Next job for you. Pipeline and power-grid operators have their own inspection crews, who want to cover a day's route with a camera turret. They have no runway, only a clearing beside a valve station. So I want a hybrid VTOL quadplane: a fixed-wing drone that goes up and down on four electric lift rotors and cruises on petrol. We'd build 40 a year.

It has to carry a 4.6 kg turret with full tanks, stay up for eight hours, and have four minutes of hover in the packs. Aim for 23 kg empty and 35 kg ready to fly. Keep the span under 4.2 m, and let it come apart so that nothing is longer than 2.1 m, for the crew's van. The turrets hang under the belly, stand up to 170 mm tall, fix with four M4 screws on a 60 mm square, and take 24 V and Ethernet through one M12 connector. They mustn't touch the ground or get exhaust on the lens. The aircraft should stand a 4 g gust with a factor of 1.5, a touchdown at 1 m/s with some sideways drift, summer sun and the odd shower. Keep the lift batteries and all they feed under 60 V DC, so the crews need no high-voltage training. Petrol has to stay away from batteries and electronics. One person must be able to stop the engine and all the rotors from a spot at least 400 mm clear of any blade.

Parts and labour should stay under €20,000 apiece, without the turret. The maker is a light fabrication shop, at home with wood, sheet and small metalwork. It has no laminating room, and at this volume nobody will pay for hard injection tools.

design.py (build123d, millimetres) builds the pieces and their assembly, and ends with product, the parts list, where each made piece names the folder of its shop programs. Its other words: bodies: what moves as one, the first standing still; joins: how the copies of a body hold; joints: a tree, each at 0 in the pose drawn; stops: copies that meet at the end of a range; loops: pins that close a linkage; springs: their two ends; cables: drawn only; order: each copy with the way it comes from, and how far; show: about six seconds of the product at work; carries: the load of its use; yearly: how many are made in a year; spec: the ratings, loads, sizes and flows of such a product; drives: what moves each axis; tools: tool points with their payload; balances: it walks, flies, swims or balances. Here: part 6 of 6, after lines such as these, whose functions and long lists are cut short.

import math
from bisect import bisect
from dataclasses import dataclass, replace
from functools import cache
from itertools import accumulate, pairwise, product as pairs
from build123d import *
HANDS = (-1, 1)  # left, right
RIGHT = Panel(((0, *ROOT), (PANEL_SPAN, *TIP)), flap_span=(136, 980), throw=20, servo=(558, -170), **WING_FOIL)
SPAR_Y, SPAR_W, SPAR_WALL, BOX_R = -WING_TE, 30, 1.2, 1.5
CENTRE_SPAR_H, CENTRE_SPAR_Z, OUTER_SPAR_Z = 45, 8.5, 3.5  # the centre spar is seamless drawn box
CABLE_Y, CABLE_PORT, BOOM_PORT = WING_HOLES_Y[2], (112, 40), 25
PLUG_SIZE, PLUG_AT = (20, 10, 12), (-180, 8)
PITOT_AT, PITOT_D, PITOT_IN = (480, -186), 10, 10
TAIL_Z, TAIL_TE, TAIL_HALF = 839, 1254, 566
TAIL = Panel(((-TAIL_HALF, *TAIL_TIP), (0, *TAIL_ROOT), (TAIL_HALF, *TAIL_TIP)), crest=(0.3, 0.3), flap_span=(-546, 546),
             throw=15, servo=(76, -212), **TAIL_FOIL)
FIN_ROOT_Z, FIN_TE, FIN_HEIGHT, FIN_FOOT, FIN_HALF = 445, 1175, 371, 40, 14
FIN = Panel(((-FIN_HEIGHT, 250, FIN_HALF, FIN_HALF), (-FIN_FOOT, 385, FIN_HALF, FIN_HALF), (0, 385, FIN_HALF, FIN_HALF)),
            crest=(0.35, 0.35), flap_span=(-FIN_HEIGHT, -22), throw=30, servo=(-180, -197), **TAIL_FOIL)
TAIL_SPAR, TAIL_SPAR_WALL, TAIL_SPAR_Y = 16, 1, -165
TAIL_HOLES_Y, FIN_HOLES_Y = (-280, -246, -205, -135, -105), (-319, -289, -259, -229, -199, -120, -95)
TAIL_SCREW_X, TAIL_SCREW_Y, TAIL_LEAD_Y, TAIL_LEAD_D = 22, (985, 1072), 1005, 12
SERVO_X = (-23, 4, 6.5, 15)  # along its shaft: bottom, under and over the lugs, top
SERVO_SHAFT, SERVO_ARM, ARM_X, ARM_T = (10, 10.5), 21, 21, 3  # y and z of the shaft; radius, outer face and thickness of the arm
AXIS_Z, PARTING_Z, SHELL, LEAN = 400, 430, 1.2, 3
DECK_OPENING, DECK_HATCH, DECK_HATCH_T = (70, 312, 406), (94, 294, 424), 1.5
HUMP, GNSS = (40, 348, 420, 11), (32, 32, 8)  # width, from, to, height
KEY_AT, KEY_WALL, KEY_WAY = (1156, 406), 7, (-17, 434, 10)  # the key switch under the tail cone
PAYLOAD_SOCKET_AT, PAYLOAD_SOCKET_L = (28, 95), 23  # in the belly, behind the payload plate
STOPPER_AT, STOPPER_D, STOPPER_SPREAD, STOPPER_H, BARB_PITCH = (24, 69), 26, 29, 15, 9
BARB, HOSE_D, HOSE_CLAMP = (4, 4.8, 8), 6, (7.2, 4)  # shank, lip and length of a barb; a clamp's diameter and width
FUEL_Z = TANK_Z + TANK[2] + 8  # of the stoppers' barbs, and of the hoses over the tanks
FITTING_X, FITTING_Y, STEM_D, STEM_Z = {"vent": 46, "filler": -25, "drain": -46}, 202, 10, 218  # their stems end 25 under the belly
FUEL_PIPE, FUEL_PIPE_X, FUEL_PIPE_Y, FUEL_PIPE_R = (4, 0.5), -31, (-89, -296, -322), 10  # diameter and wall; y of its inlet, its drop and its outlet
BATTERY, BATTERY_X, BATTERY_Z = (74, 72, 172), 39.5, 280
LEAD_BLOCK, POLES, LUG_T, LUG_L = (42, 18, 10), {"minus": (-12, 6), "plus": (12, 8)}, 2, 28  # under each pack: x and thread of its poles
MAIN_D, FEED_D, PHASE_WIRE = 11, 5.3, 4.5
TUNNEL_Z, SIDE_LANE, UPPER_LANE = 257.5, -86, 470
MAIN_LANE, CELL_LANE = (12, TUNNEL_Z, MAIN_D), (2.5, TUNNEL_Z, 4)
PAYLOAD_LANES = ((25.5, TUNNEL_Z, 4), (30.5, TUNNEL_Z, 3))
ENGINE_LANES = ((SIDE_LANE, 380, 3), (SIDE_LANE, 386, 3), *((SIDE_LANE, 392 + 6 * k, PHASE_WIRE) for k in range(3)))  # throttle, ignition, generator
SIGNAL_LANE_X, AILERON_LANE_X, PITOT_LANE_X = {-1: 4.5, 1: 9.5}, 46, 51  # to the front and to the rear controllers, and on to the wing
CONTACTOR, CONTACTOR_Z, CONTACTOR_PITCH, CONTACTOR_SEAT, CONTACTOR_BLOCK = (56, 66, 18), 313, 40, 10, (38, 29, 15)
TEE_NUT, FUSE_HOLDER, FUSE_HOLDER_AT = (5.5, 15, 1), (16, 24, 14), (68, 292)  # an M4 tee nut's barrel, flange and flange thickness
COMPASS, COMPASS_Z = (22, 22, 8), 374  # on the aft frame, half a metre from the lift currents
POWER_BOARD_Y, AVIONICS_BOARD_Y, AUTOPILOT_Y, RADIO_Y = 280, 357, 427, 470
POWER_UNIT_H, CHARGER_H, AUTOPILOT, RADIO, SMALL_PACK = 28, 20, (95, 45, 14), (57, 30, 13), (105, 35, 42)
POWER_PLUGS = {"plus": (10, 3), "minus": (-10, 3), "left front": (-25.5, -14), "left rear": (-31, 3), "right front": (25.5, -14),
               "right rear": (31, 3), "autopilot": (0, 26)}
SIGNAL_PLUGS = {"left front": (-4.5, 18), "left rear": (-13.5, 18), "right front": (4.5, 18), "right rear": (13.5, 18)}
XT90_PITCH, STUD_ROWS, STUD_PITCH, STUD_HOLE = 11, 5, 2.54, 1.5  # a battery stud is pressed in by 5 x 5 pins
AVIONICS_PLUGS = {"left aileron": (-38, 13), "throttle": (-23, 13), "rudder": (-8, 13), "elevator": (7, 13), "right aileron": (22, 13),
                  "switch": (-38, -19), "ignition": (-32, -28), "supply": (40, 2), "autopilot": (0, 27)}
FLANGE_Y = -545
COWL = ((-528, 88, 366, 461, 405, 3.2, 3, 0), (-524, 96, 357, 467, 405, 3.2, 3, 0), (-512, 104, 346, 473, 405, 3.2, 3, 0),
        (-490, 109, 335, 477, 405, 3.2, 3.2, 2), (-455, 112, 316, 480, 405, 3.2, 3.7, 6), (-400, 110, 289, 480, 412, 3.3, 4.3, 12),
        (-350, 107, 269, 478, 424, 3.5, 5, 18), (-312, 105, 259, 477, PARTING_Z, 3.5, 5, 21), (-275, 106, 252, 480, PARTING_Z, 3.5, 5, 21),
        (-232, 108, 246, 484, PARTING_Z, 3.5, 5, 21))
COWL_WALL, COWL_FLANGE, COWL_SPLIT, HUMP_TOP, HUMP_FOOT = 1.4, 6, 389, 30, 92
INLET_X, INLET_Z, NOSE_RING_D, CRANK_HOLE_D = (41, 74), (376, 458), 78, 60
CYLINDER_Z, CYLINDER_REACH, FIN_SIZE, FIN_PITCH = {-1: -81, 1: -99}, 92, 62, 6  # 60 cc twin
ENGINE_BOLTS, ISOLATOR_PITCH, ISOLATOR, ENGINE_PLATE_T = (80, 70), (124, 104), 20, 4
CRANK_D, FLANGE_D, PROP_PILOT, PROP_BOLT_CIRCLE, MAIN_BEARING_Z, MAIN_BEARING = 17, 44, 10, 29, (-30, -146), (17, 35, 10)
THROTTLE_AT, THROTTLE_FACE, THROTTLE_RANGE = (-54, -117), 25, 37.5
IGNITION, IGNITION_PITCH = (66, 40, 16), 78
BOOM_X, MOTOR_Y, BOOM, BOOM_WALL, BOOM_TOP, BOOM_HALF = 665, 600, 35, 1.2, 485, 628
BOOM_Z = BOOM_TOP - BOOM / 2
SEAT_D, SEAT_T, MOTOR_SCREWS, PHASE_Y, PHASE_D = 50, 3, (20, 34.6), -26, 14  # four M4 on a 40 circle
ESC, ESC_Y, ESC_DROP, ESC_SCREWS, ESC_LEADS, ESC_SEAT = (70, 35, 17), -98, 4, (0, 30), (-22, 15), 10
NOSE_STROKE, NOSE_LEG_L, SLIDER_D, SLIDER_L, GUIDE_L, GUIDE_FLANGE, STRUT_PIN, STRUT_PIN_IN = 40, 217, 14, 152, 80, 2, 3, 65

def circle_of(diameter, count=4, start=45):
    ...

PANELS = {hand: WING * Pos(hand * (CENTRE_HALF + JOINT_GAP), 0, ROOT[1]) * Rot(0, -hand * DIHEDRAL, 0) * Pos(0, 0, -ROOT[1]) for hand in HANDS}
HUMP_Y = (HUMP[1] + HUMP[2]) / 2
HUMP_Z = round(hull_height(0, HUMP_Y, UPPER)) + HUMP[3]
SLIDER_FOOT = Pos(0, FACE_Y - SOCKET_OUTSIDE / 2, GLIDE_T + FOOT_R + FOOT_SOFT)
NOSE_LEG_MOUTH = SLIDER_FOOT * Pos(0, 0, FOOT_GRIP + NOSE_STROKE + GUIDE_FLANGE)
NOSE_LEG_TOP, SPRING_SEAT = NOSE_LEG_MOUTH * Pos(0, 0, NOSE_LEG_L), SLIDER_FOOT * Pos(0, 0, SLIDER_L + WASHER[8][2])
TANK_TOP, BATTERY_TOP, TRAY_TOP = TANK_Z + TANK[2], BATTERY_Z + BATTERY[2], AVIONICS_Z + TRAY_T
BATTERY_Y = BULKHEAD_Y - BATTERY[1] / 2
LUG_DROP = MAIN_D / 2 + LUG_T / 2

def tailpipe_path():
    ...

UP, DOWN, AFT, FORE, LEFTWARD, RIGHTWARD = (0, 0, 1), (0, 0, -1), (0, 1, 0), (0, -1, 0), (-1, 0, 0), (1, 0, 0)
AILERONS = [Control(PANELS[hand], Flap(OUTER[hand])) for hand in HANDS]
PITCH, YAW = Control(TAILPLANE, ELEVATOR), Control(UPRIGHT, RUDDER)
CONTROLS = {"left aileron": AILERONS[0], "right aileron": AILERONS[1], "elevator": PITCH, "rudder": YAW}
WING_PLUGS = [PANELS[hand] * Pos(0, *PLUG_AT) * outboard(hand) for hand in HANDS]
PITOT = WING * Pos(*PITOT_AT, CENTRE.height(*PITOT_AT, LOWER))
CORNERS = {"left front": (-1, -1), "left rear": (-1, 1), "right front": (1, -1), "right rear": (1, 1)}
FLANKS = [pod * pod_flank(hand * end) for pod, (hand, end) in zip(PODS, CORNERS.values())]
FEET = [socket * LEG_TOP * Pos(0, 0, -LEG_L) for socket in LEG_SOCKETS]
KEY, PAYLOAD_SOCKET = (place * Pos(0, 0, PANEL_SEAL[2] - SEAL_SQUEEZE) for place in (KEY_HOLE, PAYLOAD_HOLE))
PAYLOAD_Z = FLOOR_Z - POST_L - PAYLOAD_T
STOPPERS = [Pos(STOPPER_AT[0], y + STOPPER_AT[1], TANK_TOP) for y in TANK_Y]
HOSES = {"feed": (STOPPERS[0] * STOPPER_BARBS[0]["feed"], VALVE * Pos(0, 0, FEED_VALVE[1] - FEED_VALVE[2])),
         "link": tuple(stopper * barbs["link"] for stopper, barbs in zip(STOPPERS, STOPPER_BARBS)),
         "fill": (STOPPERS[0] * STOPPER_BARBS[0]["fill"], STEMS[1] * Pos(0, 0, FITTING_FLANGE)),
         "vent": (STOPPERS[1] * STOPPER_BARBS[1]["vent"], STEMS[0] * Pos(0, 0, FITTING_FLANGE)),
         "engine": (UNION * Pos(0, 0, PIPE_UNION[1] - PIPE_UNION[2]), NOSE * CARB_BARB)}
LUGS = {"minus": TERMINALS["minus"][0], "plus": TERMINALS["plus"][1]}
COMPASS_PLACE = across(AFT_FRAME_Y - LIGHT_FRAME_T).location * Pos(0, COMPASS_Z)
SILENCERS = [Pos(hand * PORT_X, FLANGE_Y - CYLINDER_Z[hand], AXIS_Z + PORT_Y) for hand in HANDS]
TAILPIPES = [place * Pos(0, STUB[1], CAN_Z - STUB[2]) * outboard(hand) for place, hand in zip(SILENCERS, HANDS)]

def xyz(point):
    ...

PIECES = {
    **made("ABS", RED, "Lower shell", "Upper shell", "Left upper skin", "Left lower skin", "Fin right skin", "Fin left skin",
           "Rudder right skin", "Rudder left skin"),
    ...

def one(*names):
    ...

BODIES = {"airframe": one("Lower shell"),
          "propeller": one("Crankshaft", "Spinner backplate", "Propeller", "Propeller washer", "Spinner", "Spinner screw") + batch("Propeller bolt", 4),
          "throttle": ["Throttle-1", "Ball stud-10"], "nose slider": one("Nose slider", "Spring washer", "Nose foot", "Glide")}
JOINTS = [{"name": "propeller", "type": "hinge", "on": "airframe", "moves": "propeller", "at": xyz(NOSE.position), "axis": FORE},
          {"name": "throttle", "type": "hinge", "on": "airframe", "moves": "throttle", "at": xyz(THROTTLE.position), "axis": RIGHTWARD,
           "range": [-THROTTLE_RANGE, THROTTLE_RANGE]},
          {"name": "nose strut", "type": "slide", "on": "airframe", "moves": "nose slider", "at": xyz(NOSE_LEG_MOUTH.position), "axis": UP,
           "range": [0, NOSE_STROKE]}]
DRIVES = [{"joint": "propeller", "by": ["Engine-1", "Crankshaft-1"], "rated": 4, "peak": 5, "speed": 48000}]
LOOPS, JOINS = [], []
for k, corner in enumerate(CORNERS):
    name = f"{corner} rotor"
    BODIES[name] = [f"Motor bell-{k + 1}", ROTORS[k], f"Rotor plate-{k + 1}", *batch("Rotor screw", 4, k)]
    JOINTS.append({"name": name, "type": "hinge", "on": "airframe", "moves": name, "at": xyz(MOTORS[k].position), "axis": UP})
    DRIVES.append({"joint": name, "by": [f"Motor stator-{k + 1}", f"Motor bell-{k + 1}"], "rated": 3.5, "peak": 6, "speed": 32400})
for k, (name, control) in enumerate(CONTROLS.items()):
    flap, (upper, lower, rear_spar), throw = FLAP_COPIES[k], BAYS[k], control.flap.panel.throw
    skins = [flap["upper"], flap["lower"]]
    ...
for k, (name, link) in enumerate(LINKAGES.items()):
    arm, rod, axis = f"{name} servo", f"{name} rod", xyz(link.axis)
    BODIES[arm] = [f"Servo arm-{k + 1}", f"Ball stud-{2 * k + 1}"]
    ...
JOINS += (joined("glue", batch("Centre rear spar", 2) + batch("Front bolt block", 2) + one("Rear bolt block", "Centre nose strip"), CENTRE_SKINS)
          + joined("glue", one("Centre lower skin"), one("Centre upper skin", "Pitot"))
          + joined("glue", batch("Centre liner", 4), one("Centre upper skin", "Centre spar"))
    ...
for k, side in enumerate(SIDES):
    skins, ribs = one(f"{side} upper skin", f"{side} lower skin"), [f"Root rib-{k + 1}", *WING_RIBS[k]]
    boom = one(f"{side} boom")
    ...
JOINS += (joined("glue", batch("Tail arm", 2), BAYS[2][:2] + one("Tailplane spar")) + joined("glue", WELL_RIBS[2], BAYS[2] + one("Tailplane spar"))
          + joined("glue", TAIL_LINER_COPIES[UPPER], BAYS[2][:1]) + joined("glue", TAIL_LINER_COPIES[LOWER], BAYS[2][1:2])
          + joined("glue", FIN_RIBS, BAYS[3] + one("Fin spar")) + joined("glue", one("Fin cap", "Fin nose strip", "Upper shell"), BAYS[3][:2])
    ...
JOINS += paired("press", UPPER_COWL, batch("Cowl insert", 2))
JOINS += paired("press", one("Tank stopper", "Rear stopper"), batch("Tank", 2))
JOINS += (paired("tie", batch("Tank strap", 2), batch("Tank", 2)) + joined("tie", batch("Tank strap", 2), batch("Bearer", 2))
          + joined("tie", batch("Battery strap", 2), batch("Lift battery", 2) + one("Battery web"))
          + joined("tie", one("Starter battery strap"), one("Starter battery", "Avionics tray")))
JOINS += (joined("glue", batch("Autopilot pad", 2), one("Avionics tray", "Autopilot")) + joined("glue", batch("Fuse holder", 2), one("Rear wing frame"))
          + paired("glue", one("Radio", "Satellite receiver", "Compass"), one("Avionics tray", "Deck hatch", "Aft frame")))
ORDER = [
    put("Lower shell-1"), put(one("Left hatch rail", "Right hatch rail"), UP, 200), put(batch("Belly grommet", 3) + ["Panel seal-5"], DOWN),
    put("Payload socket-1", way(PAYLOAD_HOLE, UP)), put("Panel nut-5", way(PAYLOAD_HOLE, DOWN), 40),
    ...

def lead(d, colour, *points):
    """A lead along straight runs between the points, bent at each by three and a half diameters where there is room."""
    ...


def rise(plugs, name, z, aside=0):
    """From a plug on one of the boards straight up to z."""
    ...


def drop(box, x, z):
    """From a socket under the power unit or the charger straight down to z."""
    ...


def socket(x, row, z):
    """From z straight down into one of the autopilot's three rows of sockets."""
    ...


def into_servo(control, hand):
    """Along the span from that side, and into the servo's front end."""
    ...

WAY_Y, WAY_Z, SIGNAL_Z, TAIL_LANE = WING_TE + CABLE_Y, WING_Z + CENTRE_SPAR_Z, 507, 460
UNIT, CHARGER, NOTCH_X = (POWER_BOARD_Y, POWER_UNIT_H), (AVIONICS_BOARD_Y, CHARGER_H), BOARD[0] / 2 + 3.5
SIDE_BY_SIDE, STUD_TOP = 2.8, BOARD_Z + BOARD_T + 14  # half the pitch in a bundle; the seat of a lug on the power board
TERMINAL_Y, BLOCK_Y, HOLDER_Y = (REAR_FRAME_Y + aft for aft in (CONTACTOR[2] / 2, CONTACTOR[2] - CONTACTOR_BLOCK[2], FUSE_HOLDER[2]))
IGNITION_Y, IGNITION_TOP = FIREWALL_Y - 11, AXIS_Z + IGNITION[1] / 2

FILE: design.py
def pack_leads(hand):
    """One pole runs from its lug through the tunnel to the contactor, and on to its stud. The cell taps go to the charger."""
    pole, colour = ("plus", "red") if hand > 0 else ("minus", "black")
    lug, (x, y) = (LUGS[pole] * Pos(0, LUG_L, -LUG_DROP)).position, POWER_PLUGS[pole]
    main, cells, pack, cells_z = hand * MAIN_LANE[0], hand * CELL_LANE[0], hand * BATTERY_X, BATTERY_Z - LEAD_BLOCK[2] / 2
    return [lead(MAIN_D, colour, lug, lug + (0, 16, 0), (main, -125, TUNNEL_Z), (main, BLOCK_Y, TUNNEL_Z)),
            lead(MAIN_D, colour, (x, TERMINAL_Y, CONTACTOR_Z + CONTACTOR[1] / 2), (x, TERMINAL_Y, STUD_TOP + MAIN_D / 2 - 1),
                 (x, POWER_BOARD_Y + y, STUD_TOP + MAIN_D / 2 - 1)),
            lead(CELL_LANE[2], "grey", (pack, BATTERY_Y + LEAD_BLOCK[1] / 4, cells_z), (pack, -236, cells_z), (pack, -220, 265), (pack, -208, 263),
                 (hand * 18, -164, 254), (cells, -125, TUNNEL_Z), (cells, 255, TUNNEL_Z), *drop(CHARGER, 11 + hand * 21, 325)[::-1])]


def lift_leads(k):
    """Two wires and a signal pair from the power board, through wing and boom, to a controller; three phases from there to its motor."""
    corner, (hand, end) = list(CORNERS.items())[k]
    boom_x, z = hand * BOOM_X, BOOM_Z - ESC_DROP
    feed, phases = (Vector((FLANKS[k] * Pos(x, 0)).position) for x in ESC_LEADS)

    def to_controller(lane, y, wing_z, aside, up):
        x = boom_x + hand * aside
        return (lane, y, UPPER_LANE), (lane, y, wing_z), (x, y, wing_z), (x, y, z + up), (x, feed.Y, z + up), feed + (0, 0, up)

    def to_motor(aside, up):
        x, y = boom_x + hand * aside, end * (MOTOR_Y + PHASE_Y - up)
        start = phases + (0, end * aside, up)
        return start, (x, start.Y, z + up), (x, y, z + up), (x, y, BOOM_TOP + SEAT_T)

    leads = []
    for side, colour in ((-1, "red"), (1, "black")):
        shift, step = side * XT90_PITCH / 2, -side * hand * SIDE_BY_SIDE
        leads.append(lead(FEED_D, colour, *rise(POWER_PLUGS, corner, UPPER_LANE, shift),
                          *to_controller(POWER_PLUGS[corner][0] + shift, WAY_Y + end * SIDE_BY_SIDE, WAY_Z + step, step, step)))
    leads.append(lead(2.5, "grey", *rise(SIGNAL_PLUGS, corner, UPPER_LANE),
                      (hand * SIGNAL_LANE_X[end], 250, UPPER_LANE), *to_controller(hand * SIGNAL_LANE_X[end], WAY_Y + 7.5 * end, WAY_Z, -SIDE_BY_SIDE, 7)))
    return leads + [lead(PHASE_WIRE, "black", *to_motor(*spot)) for spot in circle_of(1.2 * PHASE_WIRE, 3, 90)]


def aileron_leads(k):
    hand, name = HANDS[k], list(CONTROLS)[k]
    lane, y, plug = hand * AILERON_LANE_X, WAY_Y - 11, WING_PLUGS[k]
    return [lead(3, "black", *rise(AVIONICS_PLUGS, name, UPPER_LANE), (lane, 315, UPPER_LANE), (lane, y, UPPER_LANE), (lane, y, SIGNAL_Z),
                 (hand * 490, y, SIGNAL_Z), (hand * 560, plug.position.Y, SIGNAL_Z), plug * Pos(-100), plug * Pos(-PLUG_SIZE[2] - 1)),
            lead(3, "black", plug * Pos(PLUG_SIZE[2]), plug * Pos(60), *(PANELS[hand] * Pos(hand * x, CABLE_Y + 4, PLUG_AT[1]) for x in (160, 300)),
                 *into_servo(AILERONS[k], -hand))]


def to_engine(k):
    """Along the left wall, beside tanks and packs, from the rear frame to just ahead of the firewall."""
    x, z, _ = ENGINE_LANES[k]
    return (x, 240, z), (x, IGNITION_Y - 3, z)


def generator_phase(k):
    """From the power unit to the generator's terminals on the engine's back plate, well outside its cup."""
    x, z, d = ENGINE_LANES[2 + k]
    low, plate_y = 357 - 6 * k, FLANGE_Y - MAIN_BEARING_Z[1] - 1
    return lead(d, "yellow", *drop(UNIT, -42 + 6 * k, low), (x + 6 - 6 * k, POWER_BOARD_Y, low), (x + 6 - 6 * k, POWER_BOARD_Y, z), to_engine(2 + k)[0],
                (x, plate_y, z), (-ENGINE_BOLTS[0] / 2 - 8, plate_y, z))


def hose(name, *points):
    """A petrol hose, pushed over a barb at each end."""
    first, last = HOSES[name]
    return lead(HOSE_D, "yellow", first * Pos(0, 0, 1.5), *points, last * Pos(0, 0, 1.5))


def off_barb(name, end, reach):
    return HOSES[name][end] * Pos(0, 0, reach)


def from_key(k):
    """One pole's pair, from the tail cone through the fin's frames to the middle frame."""
    (aside, up), x, z = circle_of(3.6, 3, 90)[k], *KEY_WAY[:2]
    key = (KEY * Pos(aside, -up, -22)).position
    return (key, (key.X, key.Y, z + 3 + up), (x + aside, 1128, z + up), (x + aside, 760, z + up), (-60 + 3 * aside, 540, 440 + 3 * up))


# Supply rails
#   52 V, 120 A in hover and 250 A peak: two 7S lift batteries in series through the bolted 200 A fuse link, by 25 mm2 leads with ring lugs
#     through the tunnel to the 300 A contactor, and on to two 250 A studs on the power board. From each of its four XT90 sockets (90 A) two
#     6 mm2 wires reach an 80 A motor controller, and three 4 mm2 phases go on to its motor. Each of these wires has a 5.5 mm bullet plug at
#     the controller and at the boom's port, plus and minus of opposite sex. The controllers sense the windings and brake electrically.
#   The charger refills the batteries through a 5 A fuse, on the battery side of the contactor: it can't feed the lift drives, and works
#     with them disarmed. It reads each pack's cells and thermistor, and stops on either.
#   Generator, 500 W, 17 A a phase and 87 A for a moment in cranking: three 4 mm2 phases to the power unit, which also starts the engine
#     from the 6S starter battery, by two 4 mm2 wires, and keeps that full.
#   24 V, 15 A: power unit to the charger, and through a 5 A fuse to the payload socket.
#   8 V, 25 A: power unit, by an XT60, to the avionics board. Each of the five servos (1.5 A rated, 4 A peak) has a 5 A fuse and a 10 A
#     socket of its own; the ignition and each regulator have a fuse of their own too.
#   5 V, 1.5 A: two regulators and a diode selector on the avionics board, to the autopilot's first inlet. Its second inlet takes 5 V
#     from the contactor's regulator, on the lift batteries. The autopilot feeds radio, receiver, compass and pitot.
# Signals: the autopilot drives the controllers and reads battery volts through the power board, reads the lift current from the
#   contactor, drives the servos through the avionics board, starts the engine by a bus lead to the power unit, and steers and triggers
#   the turret by an Ethernet lead to the payload socket. The crank sensor goes to the ignition.
# Stop: the key switch's first pole wakes the power unit. Its second feeds the ignition, and its third holds the contactor shut, from the
#   packs themselves. One step back so cuts the engine and the four lift drives, whatever the autopilot does; a blown ignition fuse stops
#   only the engine. The fuse link, at the belly hatch, isolates the packs; their leads hang down through that hatch while a pack is changed.
CABLES = [
    *(cable for hand in HANDS for cable in pack_leads(hand)),
    *(cable for k in range(4) for cable in lift_leads(k)),

    *(cable for k in range(2) for cable in aileron_leads(k)),
    lead(3, "black", *rise(AVIONICS_PLUGS, "elevator", TAIL_LANE), (7, 520, TAIL_LANE), (0, 800, 432), (0, FIN_TE + FIN_HOLES_Y[2], 432),
         (0, FIN_TE + FIN_HOLES_Y[2], 700), (0, TAIL_LEAD_Y, 790), (0, TAIL_LEAD_Y, TAIL_Z + 4), (35, TAIL_LEAD_Y, TAIL_Z + 4), *into_servo(PITCH, -1)[1:]),
    lead(3, "black", *rise(AVIONICS_PLUGS, "rudder", TAIL_LANE), (-8, 520, TAIL_LANE), (0, 800, 424), (0, FIN_TE + FIN_HOLES_Y[3], 424),
         (0, FIN_TE + FIN_HOLES_Y[3], 510), *into_servo(YAW, 1)),
    lead(3, "black", *rise(AVIONICS_PLUGS, "throttle", 456), (-38, 379, 456), (-72, 379, 456), (-74, 330, ENGINE_LANES[0][1]),
         (SIDE_LANE + 16, 272, ENGINE_LANES[0][1]), *to_engine(0), (-51, IGNITION_Y - 3, 366), (-33.5, IGNITION_Y - 3, 330), (-33.5, -362, 330),
         (THROTTLE_FACE - ARM_X + SERVO_X[0], -362, 330)),
    lead(3, "black", *rise(AVIONICS_PLUGS, "ignition", 456), (-70, 322, 456), (-72, 305, ENGINE_LANES[1][1]), (SIDE_LANE + 14, 272, ENGINE_LANES[1][1]),
         *to_engine(1), (-IGNITION[0] / 2, IGNITION_Y - 3, ENGINE_LANES[1][1])),
    lead(2.5, "black", (0, -520, AXIS_Z + 21.5), (0, -520, 452), (0, IGNITION_Y, 452), (0, IGNITION_Y, IGNITION_TOP)),
    *(lead(5, "red", (hand * IGNITION[0] / 2, IGNITION_Y, 413), (hand * 96, IGNITION_Y, 413), (hand * 98, -400, COWL_SPLIT),
           (hand * 98, FLANGE_Y - CYLINDER_Z[hand] + 5, COWL_SPLIT)) for hand in HANDS),
    *(generator_phase(k) for k in range(3)),
    # The charger's outlet, and the payload's supply and data
    lead(4, "red", *drop(CHARGER, -36, 300), (-FUSE_HOLDER_AT[0], 270, FUSE_HOLDER_AT[1]), (-FUSE_HOLDER_AT[0], HOLDER_Y, FUSE_HOLDER_AT[1])),
    lead(4, "red", (FUSE_HOLDER[0] / 2 - FUSE_HOLDER_AT[0], TERMINAL_Y, FUSE_HOLDER_AT[1] - 8), (-46, TERMINAL_Y, FUSE_HOLDER_AT[1] - 8),
         (-32, TERMINAL_Y, 270), (-CONTACTOR_BLOCK[0] / 2, TERMINAL_Y, 270)),
    lead(4, "red", *drop(UNIT, 34, FUSE_HOLDER_AT[1] + 6), (FUSE_HOLDER_AT[0], 252, FUSE_HOLDER_AT[1] + 6), (FUSE_HOLDER_AT[0], HOLDER_Y, FUSE_HOLDER_AT[1] + 6)),
    lead(4, "red", (FUSE_HOLDER_AT[0], HOLDER_Y, FUSE_HOLDER_AT[1] - 4), (FUSE_HOLDER_AT[0], 256, FUSE_HOLDER_AT[1] - 4),
         (PAYLOAD_LANES[0][0], 262, TUNNEL_Z + 18), (PAYLOAD_LANES[0][0], 238, TUNNEL_Z),
         (PAYLOAD_LANES[0][0], PAYLOAD_SOCKET_AT[1] + 5, TUNNEL_Z)),
    lead(3, "grey", *socket(38.5, -1, 440)[::-1], (72, AUTOPILOT_Y - 13, 440), (72, AUTOPILOT_Y - 13, 340), (PAYLOAD_LANES[1][0] + 6, 275, 256),
         (PAYLOAD_LANES[1][0], 240, TUNNEL_Z), (PAYLOAD_LANES[1][0], PAYLOAD_SOCKET_AT[1] + 5, TUNNEL_Z)),
    # These five stay on the tray, inside its width
    *(lead(PHASE_WIRE, colour, (x, AUTOPILOT_Y - SMALL_PACK[1] / 2, 372), (x, 395, 372), (x, 360, 355), *drop(UNIT, x, 355)[::-1])
      for x, colour in ((18, "red"), (24, "black"))),
    lead(4, "red", *drop(UNIT, 8, 358), *drop(CHARGER, 8, 358)[::-1]),
    lead(5, "red", *drop(UNIT, 40, 355), (NOTCH_X, 318, 355), (NOTCH_X, 318, 448), *rise(AVIONICS_PLUGS, "supply", 448)[::-1]),
    lead(2.5, "grey", *drop(UNIT, -16, 358), (-NOTCH_X, 341, 358), (-NOTCH_X, 341, 442), (-50, 400, 442), *socket(-33, 0, 442)),
    # The key switch's three poles
    lead(2.5, "black", *from_key(0), (-58, 400, 449), *rise(AVIONICS_PLUGS, "switch", 449)[::-1]),
    lead(2.5, "black", *from_key(1), (-66, 390, 438), (-66, 390, 345), (-66, TERMINAL_Y, CONTACTOR_Z), (-CONTACTOR[0] / 2, TERMINAL_Y, CONTACTOR_Z)),
    lead(2.5, "black", *from_key(2), (-60, 400, 438), (-60, 400, 350), *drop(UNIT, -5, 350)[::-1]),
    # The autopilot's
    lead(4, "grey", *rise(AVIONICS_PLUGS, "autopilot", 446), *socket(33, -1, 446)),
    lead(3, "grey", *rise(POWER_PLUGS, "autopilot", 446), (-15, 345, 446), (-15, 385, 446), *socket(-33, -1, 446)),
    lead(3, "grey", (CONTACTOR[0] / 2, TERMINAL_Y, CONTACTOR_Z), (66, TERMINAL_Y, CONTACTOR_Z), (66, AUTOPILOT_Y, CONTACTOR_Z), (66, AUTOPILOT_Y, 444),
         *socket(37, 0, 444)),
    lead(2.5, "grey", (-20, RADIO_Y, TRAY_TOP + RADIO[2]), (-20, RADIO_Y, 442), *socket(-33, 1, 442)),
    lead(2.5, "grey", (0, HUMP_Y, HUMP_Z - DECK_HATCH_T - GNSS[2]), (0, HUMP_Y, 475), *socket(29, 1, 475)),
    lead(2.5, "grey", COMPASS_PLACE * Pos(0, 0, COMPASS[2]), (0, 700, COMPASS_Z), (37, 540, 444), *socket(37, 1, 444)),
    lead(2.5, "grey", PITOT * Pos(-PITOT_D / 2, 0, PITOT_IN - 3), PITOT * Pos(-40, 0, PITOT_IN - 3), (380, WAY_Y + 11, SIGNAL_Z),
         *((PITOT_LANE_X, y, z) for y, z in ((WAY_Y + 11, SIGNAL_Z), (WAY_Y + 11, UPPER_LANE), (380, UPPER_LANE))), *socket(29, 0, UPPER_LANE)),
    # Fuel, in FKM hose. The engine's runs under the throttle servo, 40 below the generator's cup, with a bow that takes up the engine's shake
    hose("feed", (FUEL_PIPE_X, STOPPERS[0].position.Y, FUEL_Z)),
    hose("link", off_barb("link", 0, 30), off_barb("link", 1, 30)),
    hose("fill", off_barb("fill", 0, 30), (FITTING_X["filler"], 140, FUEL_Z), (FITTING_X["filler"], FITTING_Y, FUEL_Z)),
    hose("vent", (STOPPER_AT[0], FITTING_Y, FUEL_Z), (STOPPER_AT[0], FITTING_Y, 410), (FITTING_X["vent"], FITTING_Y, 320)),
    hose("engine", off_barb("engine", 0, 24), (-27, -385, 306), off_barb("engine", 1, 42))]

SPINS = {f"{corner} rotor": -hand * end for corner, (hand, end) in CORNERS.items()}


def flight(seconds, rotor_turns, propeller_turns, throttle, roll=0, pitch=0, yaw=0):
    """One stage of the show."""
    return {"move": {**{name: 360 * spin * rotor_turns for name, spin in SPINS.items()}, "propeller": 360 * propeller_turns, "throttle": throttle,
                     "left aileron": RIGHT.throw * roll, "right aileron": -RIGHT.throw * roll, "elevator": TAIL.throw * pitch, "rudder": FIN.throw * yaw},
            "seconds": seconds}


product = {
    "name": "Hybrid VTOL quadplane",
    "yearly": 40,
    "pieces": PIECES,
    "bodies": BODIES,
    "joins": JOINS,
    "joints": JOINTS,
    "stops": [{"joint": "nose strut", "at": 0, "between": one("Nose slider", "Strut pin")},
              {"joint": "nose strut", "at": NOSE_STROKE, "between": one("Nose foot", "Strut guide")}],
    "springs": [{"copy": "Nose spring-1", "from": ["nose slider", xyz(SPRING_SEAT.position)], "to": ["airframe", xyz(NOSE_LEG_TOP.position)]}],
    "loops": LOOPS,
    "drives": DRIVES,
    "tools": [{"on": "Payload plate-1", "at": [0, 0, PAYLOAD_Z], "payload_kg": 4.6}],
    "balances": True,
    "cables": CABLES,
    "order": ORDER,
    # Hover, transition, a turn each way on the wing, and hover again
    "show": [flight(1.5, 3, 1, -30), flight(1.5, 6, 5, 35), flight(1, 6, 8, 20, 1, 1, 1), flight(1.2, 6, 12, 20, -1, -1, -1), flight(1.3, 9, 14, 0)],
    "carries": [{"on": ["Payload plate-1"], "newtons": 45}],
    # Empty mass: an estimate from 35 kg aircraft of this kind. Loads: a rotor's full thrust, an outer panel's lift at 4 g, the tail's at 40 m/s
    # and half of that on one side, and a 3 g touchdown on a boom's leg and, with drift, on the nose leg
    "spec": {"grams": 23000, "volts": 52,
             "flows": [{"of": "air", "in": [sum(INLET_X) / 2, COWL[0][0] + 3, sum(INLET_Z) / 2], "out": [-40, -390, 300]},
                       {"of": "air", "in": xyz((SILENCERS[0] * Pos(0, 0, -2)).position),
                        "out": xyz((TAILPIPES[0] * Pos(Wire(tailpipe_path().edges()) @ 0.93)).position)}],
             "loads": [{"on": "Motor base-1", "newtons": 150, "way": UP}, {"on": "Motor base-2", "newtons": 150, "way": UP},
                       {"on": "Outer spar-1", "newtons": 400, "way": UP, "at": xyz((PANELS[-1] * Pos(-520, SPAR_Y, OUTER_SPAR_Z)).position)},
                       {"on": "Tailplane spar-1", "newtons": 170, "way": DOWN, "at": [0, TAIL_TE + TAIL_SPAR_Y, TAIL_Z]},
                       {"on": "Tailplane spar-1", "newtons": 85, "way": DOWN, "at": [290, TAIL_TE + TAIL_SPAR_Y, TAIL_Z]},
                       {"on": "Boom leg-1", "newtons": 280, "way": UP, "at": xyz(FEET[0].position)},
                       {"on": "Nose leg-1", "newtons": 490, "way": (0.3, 0, 1), "at": xyz(NOSE_LEG_MOUTH.position)},
                       {"on": "Nose slider-1", "newtons": 140, "way": AFT, "at": xyz(SLIDER_FOOT.position)}]},
}
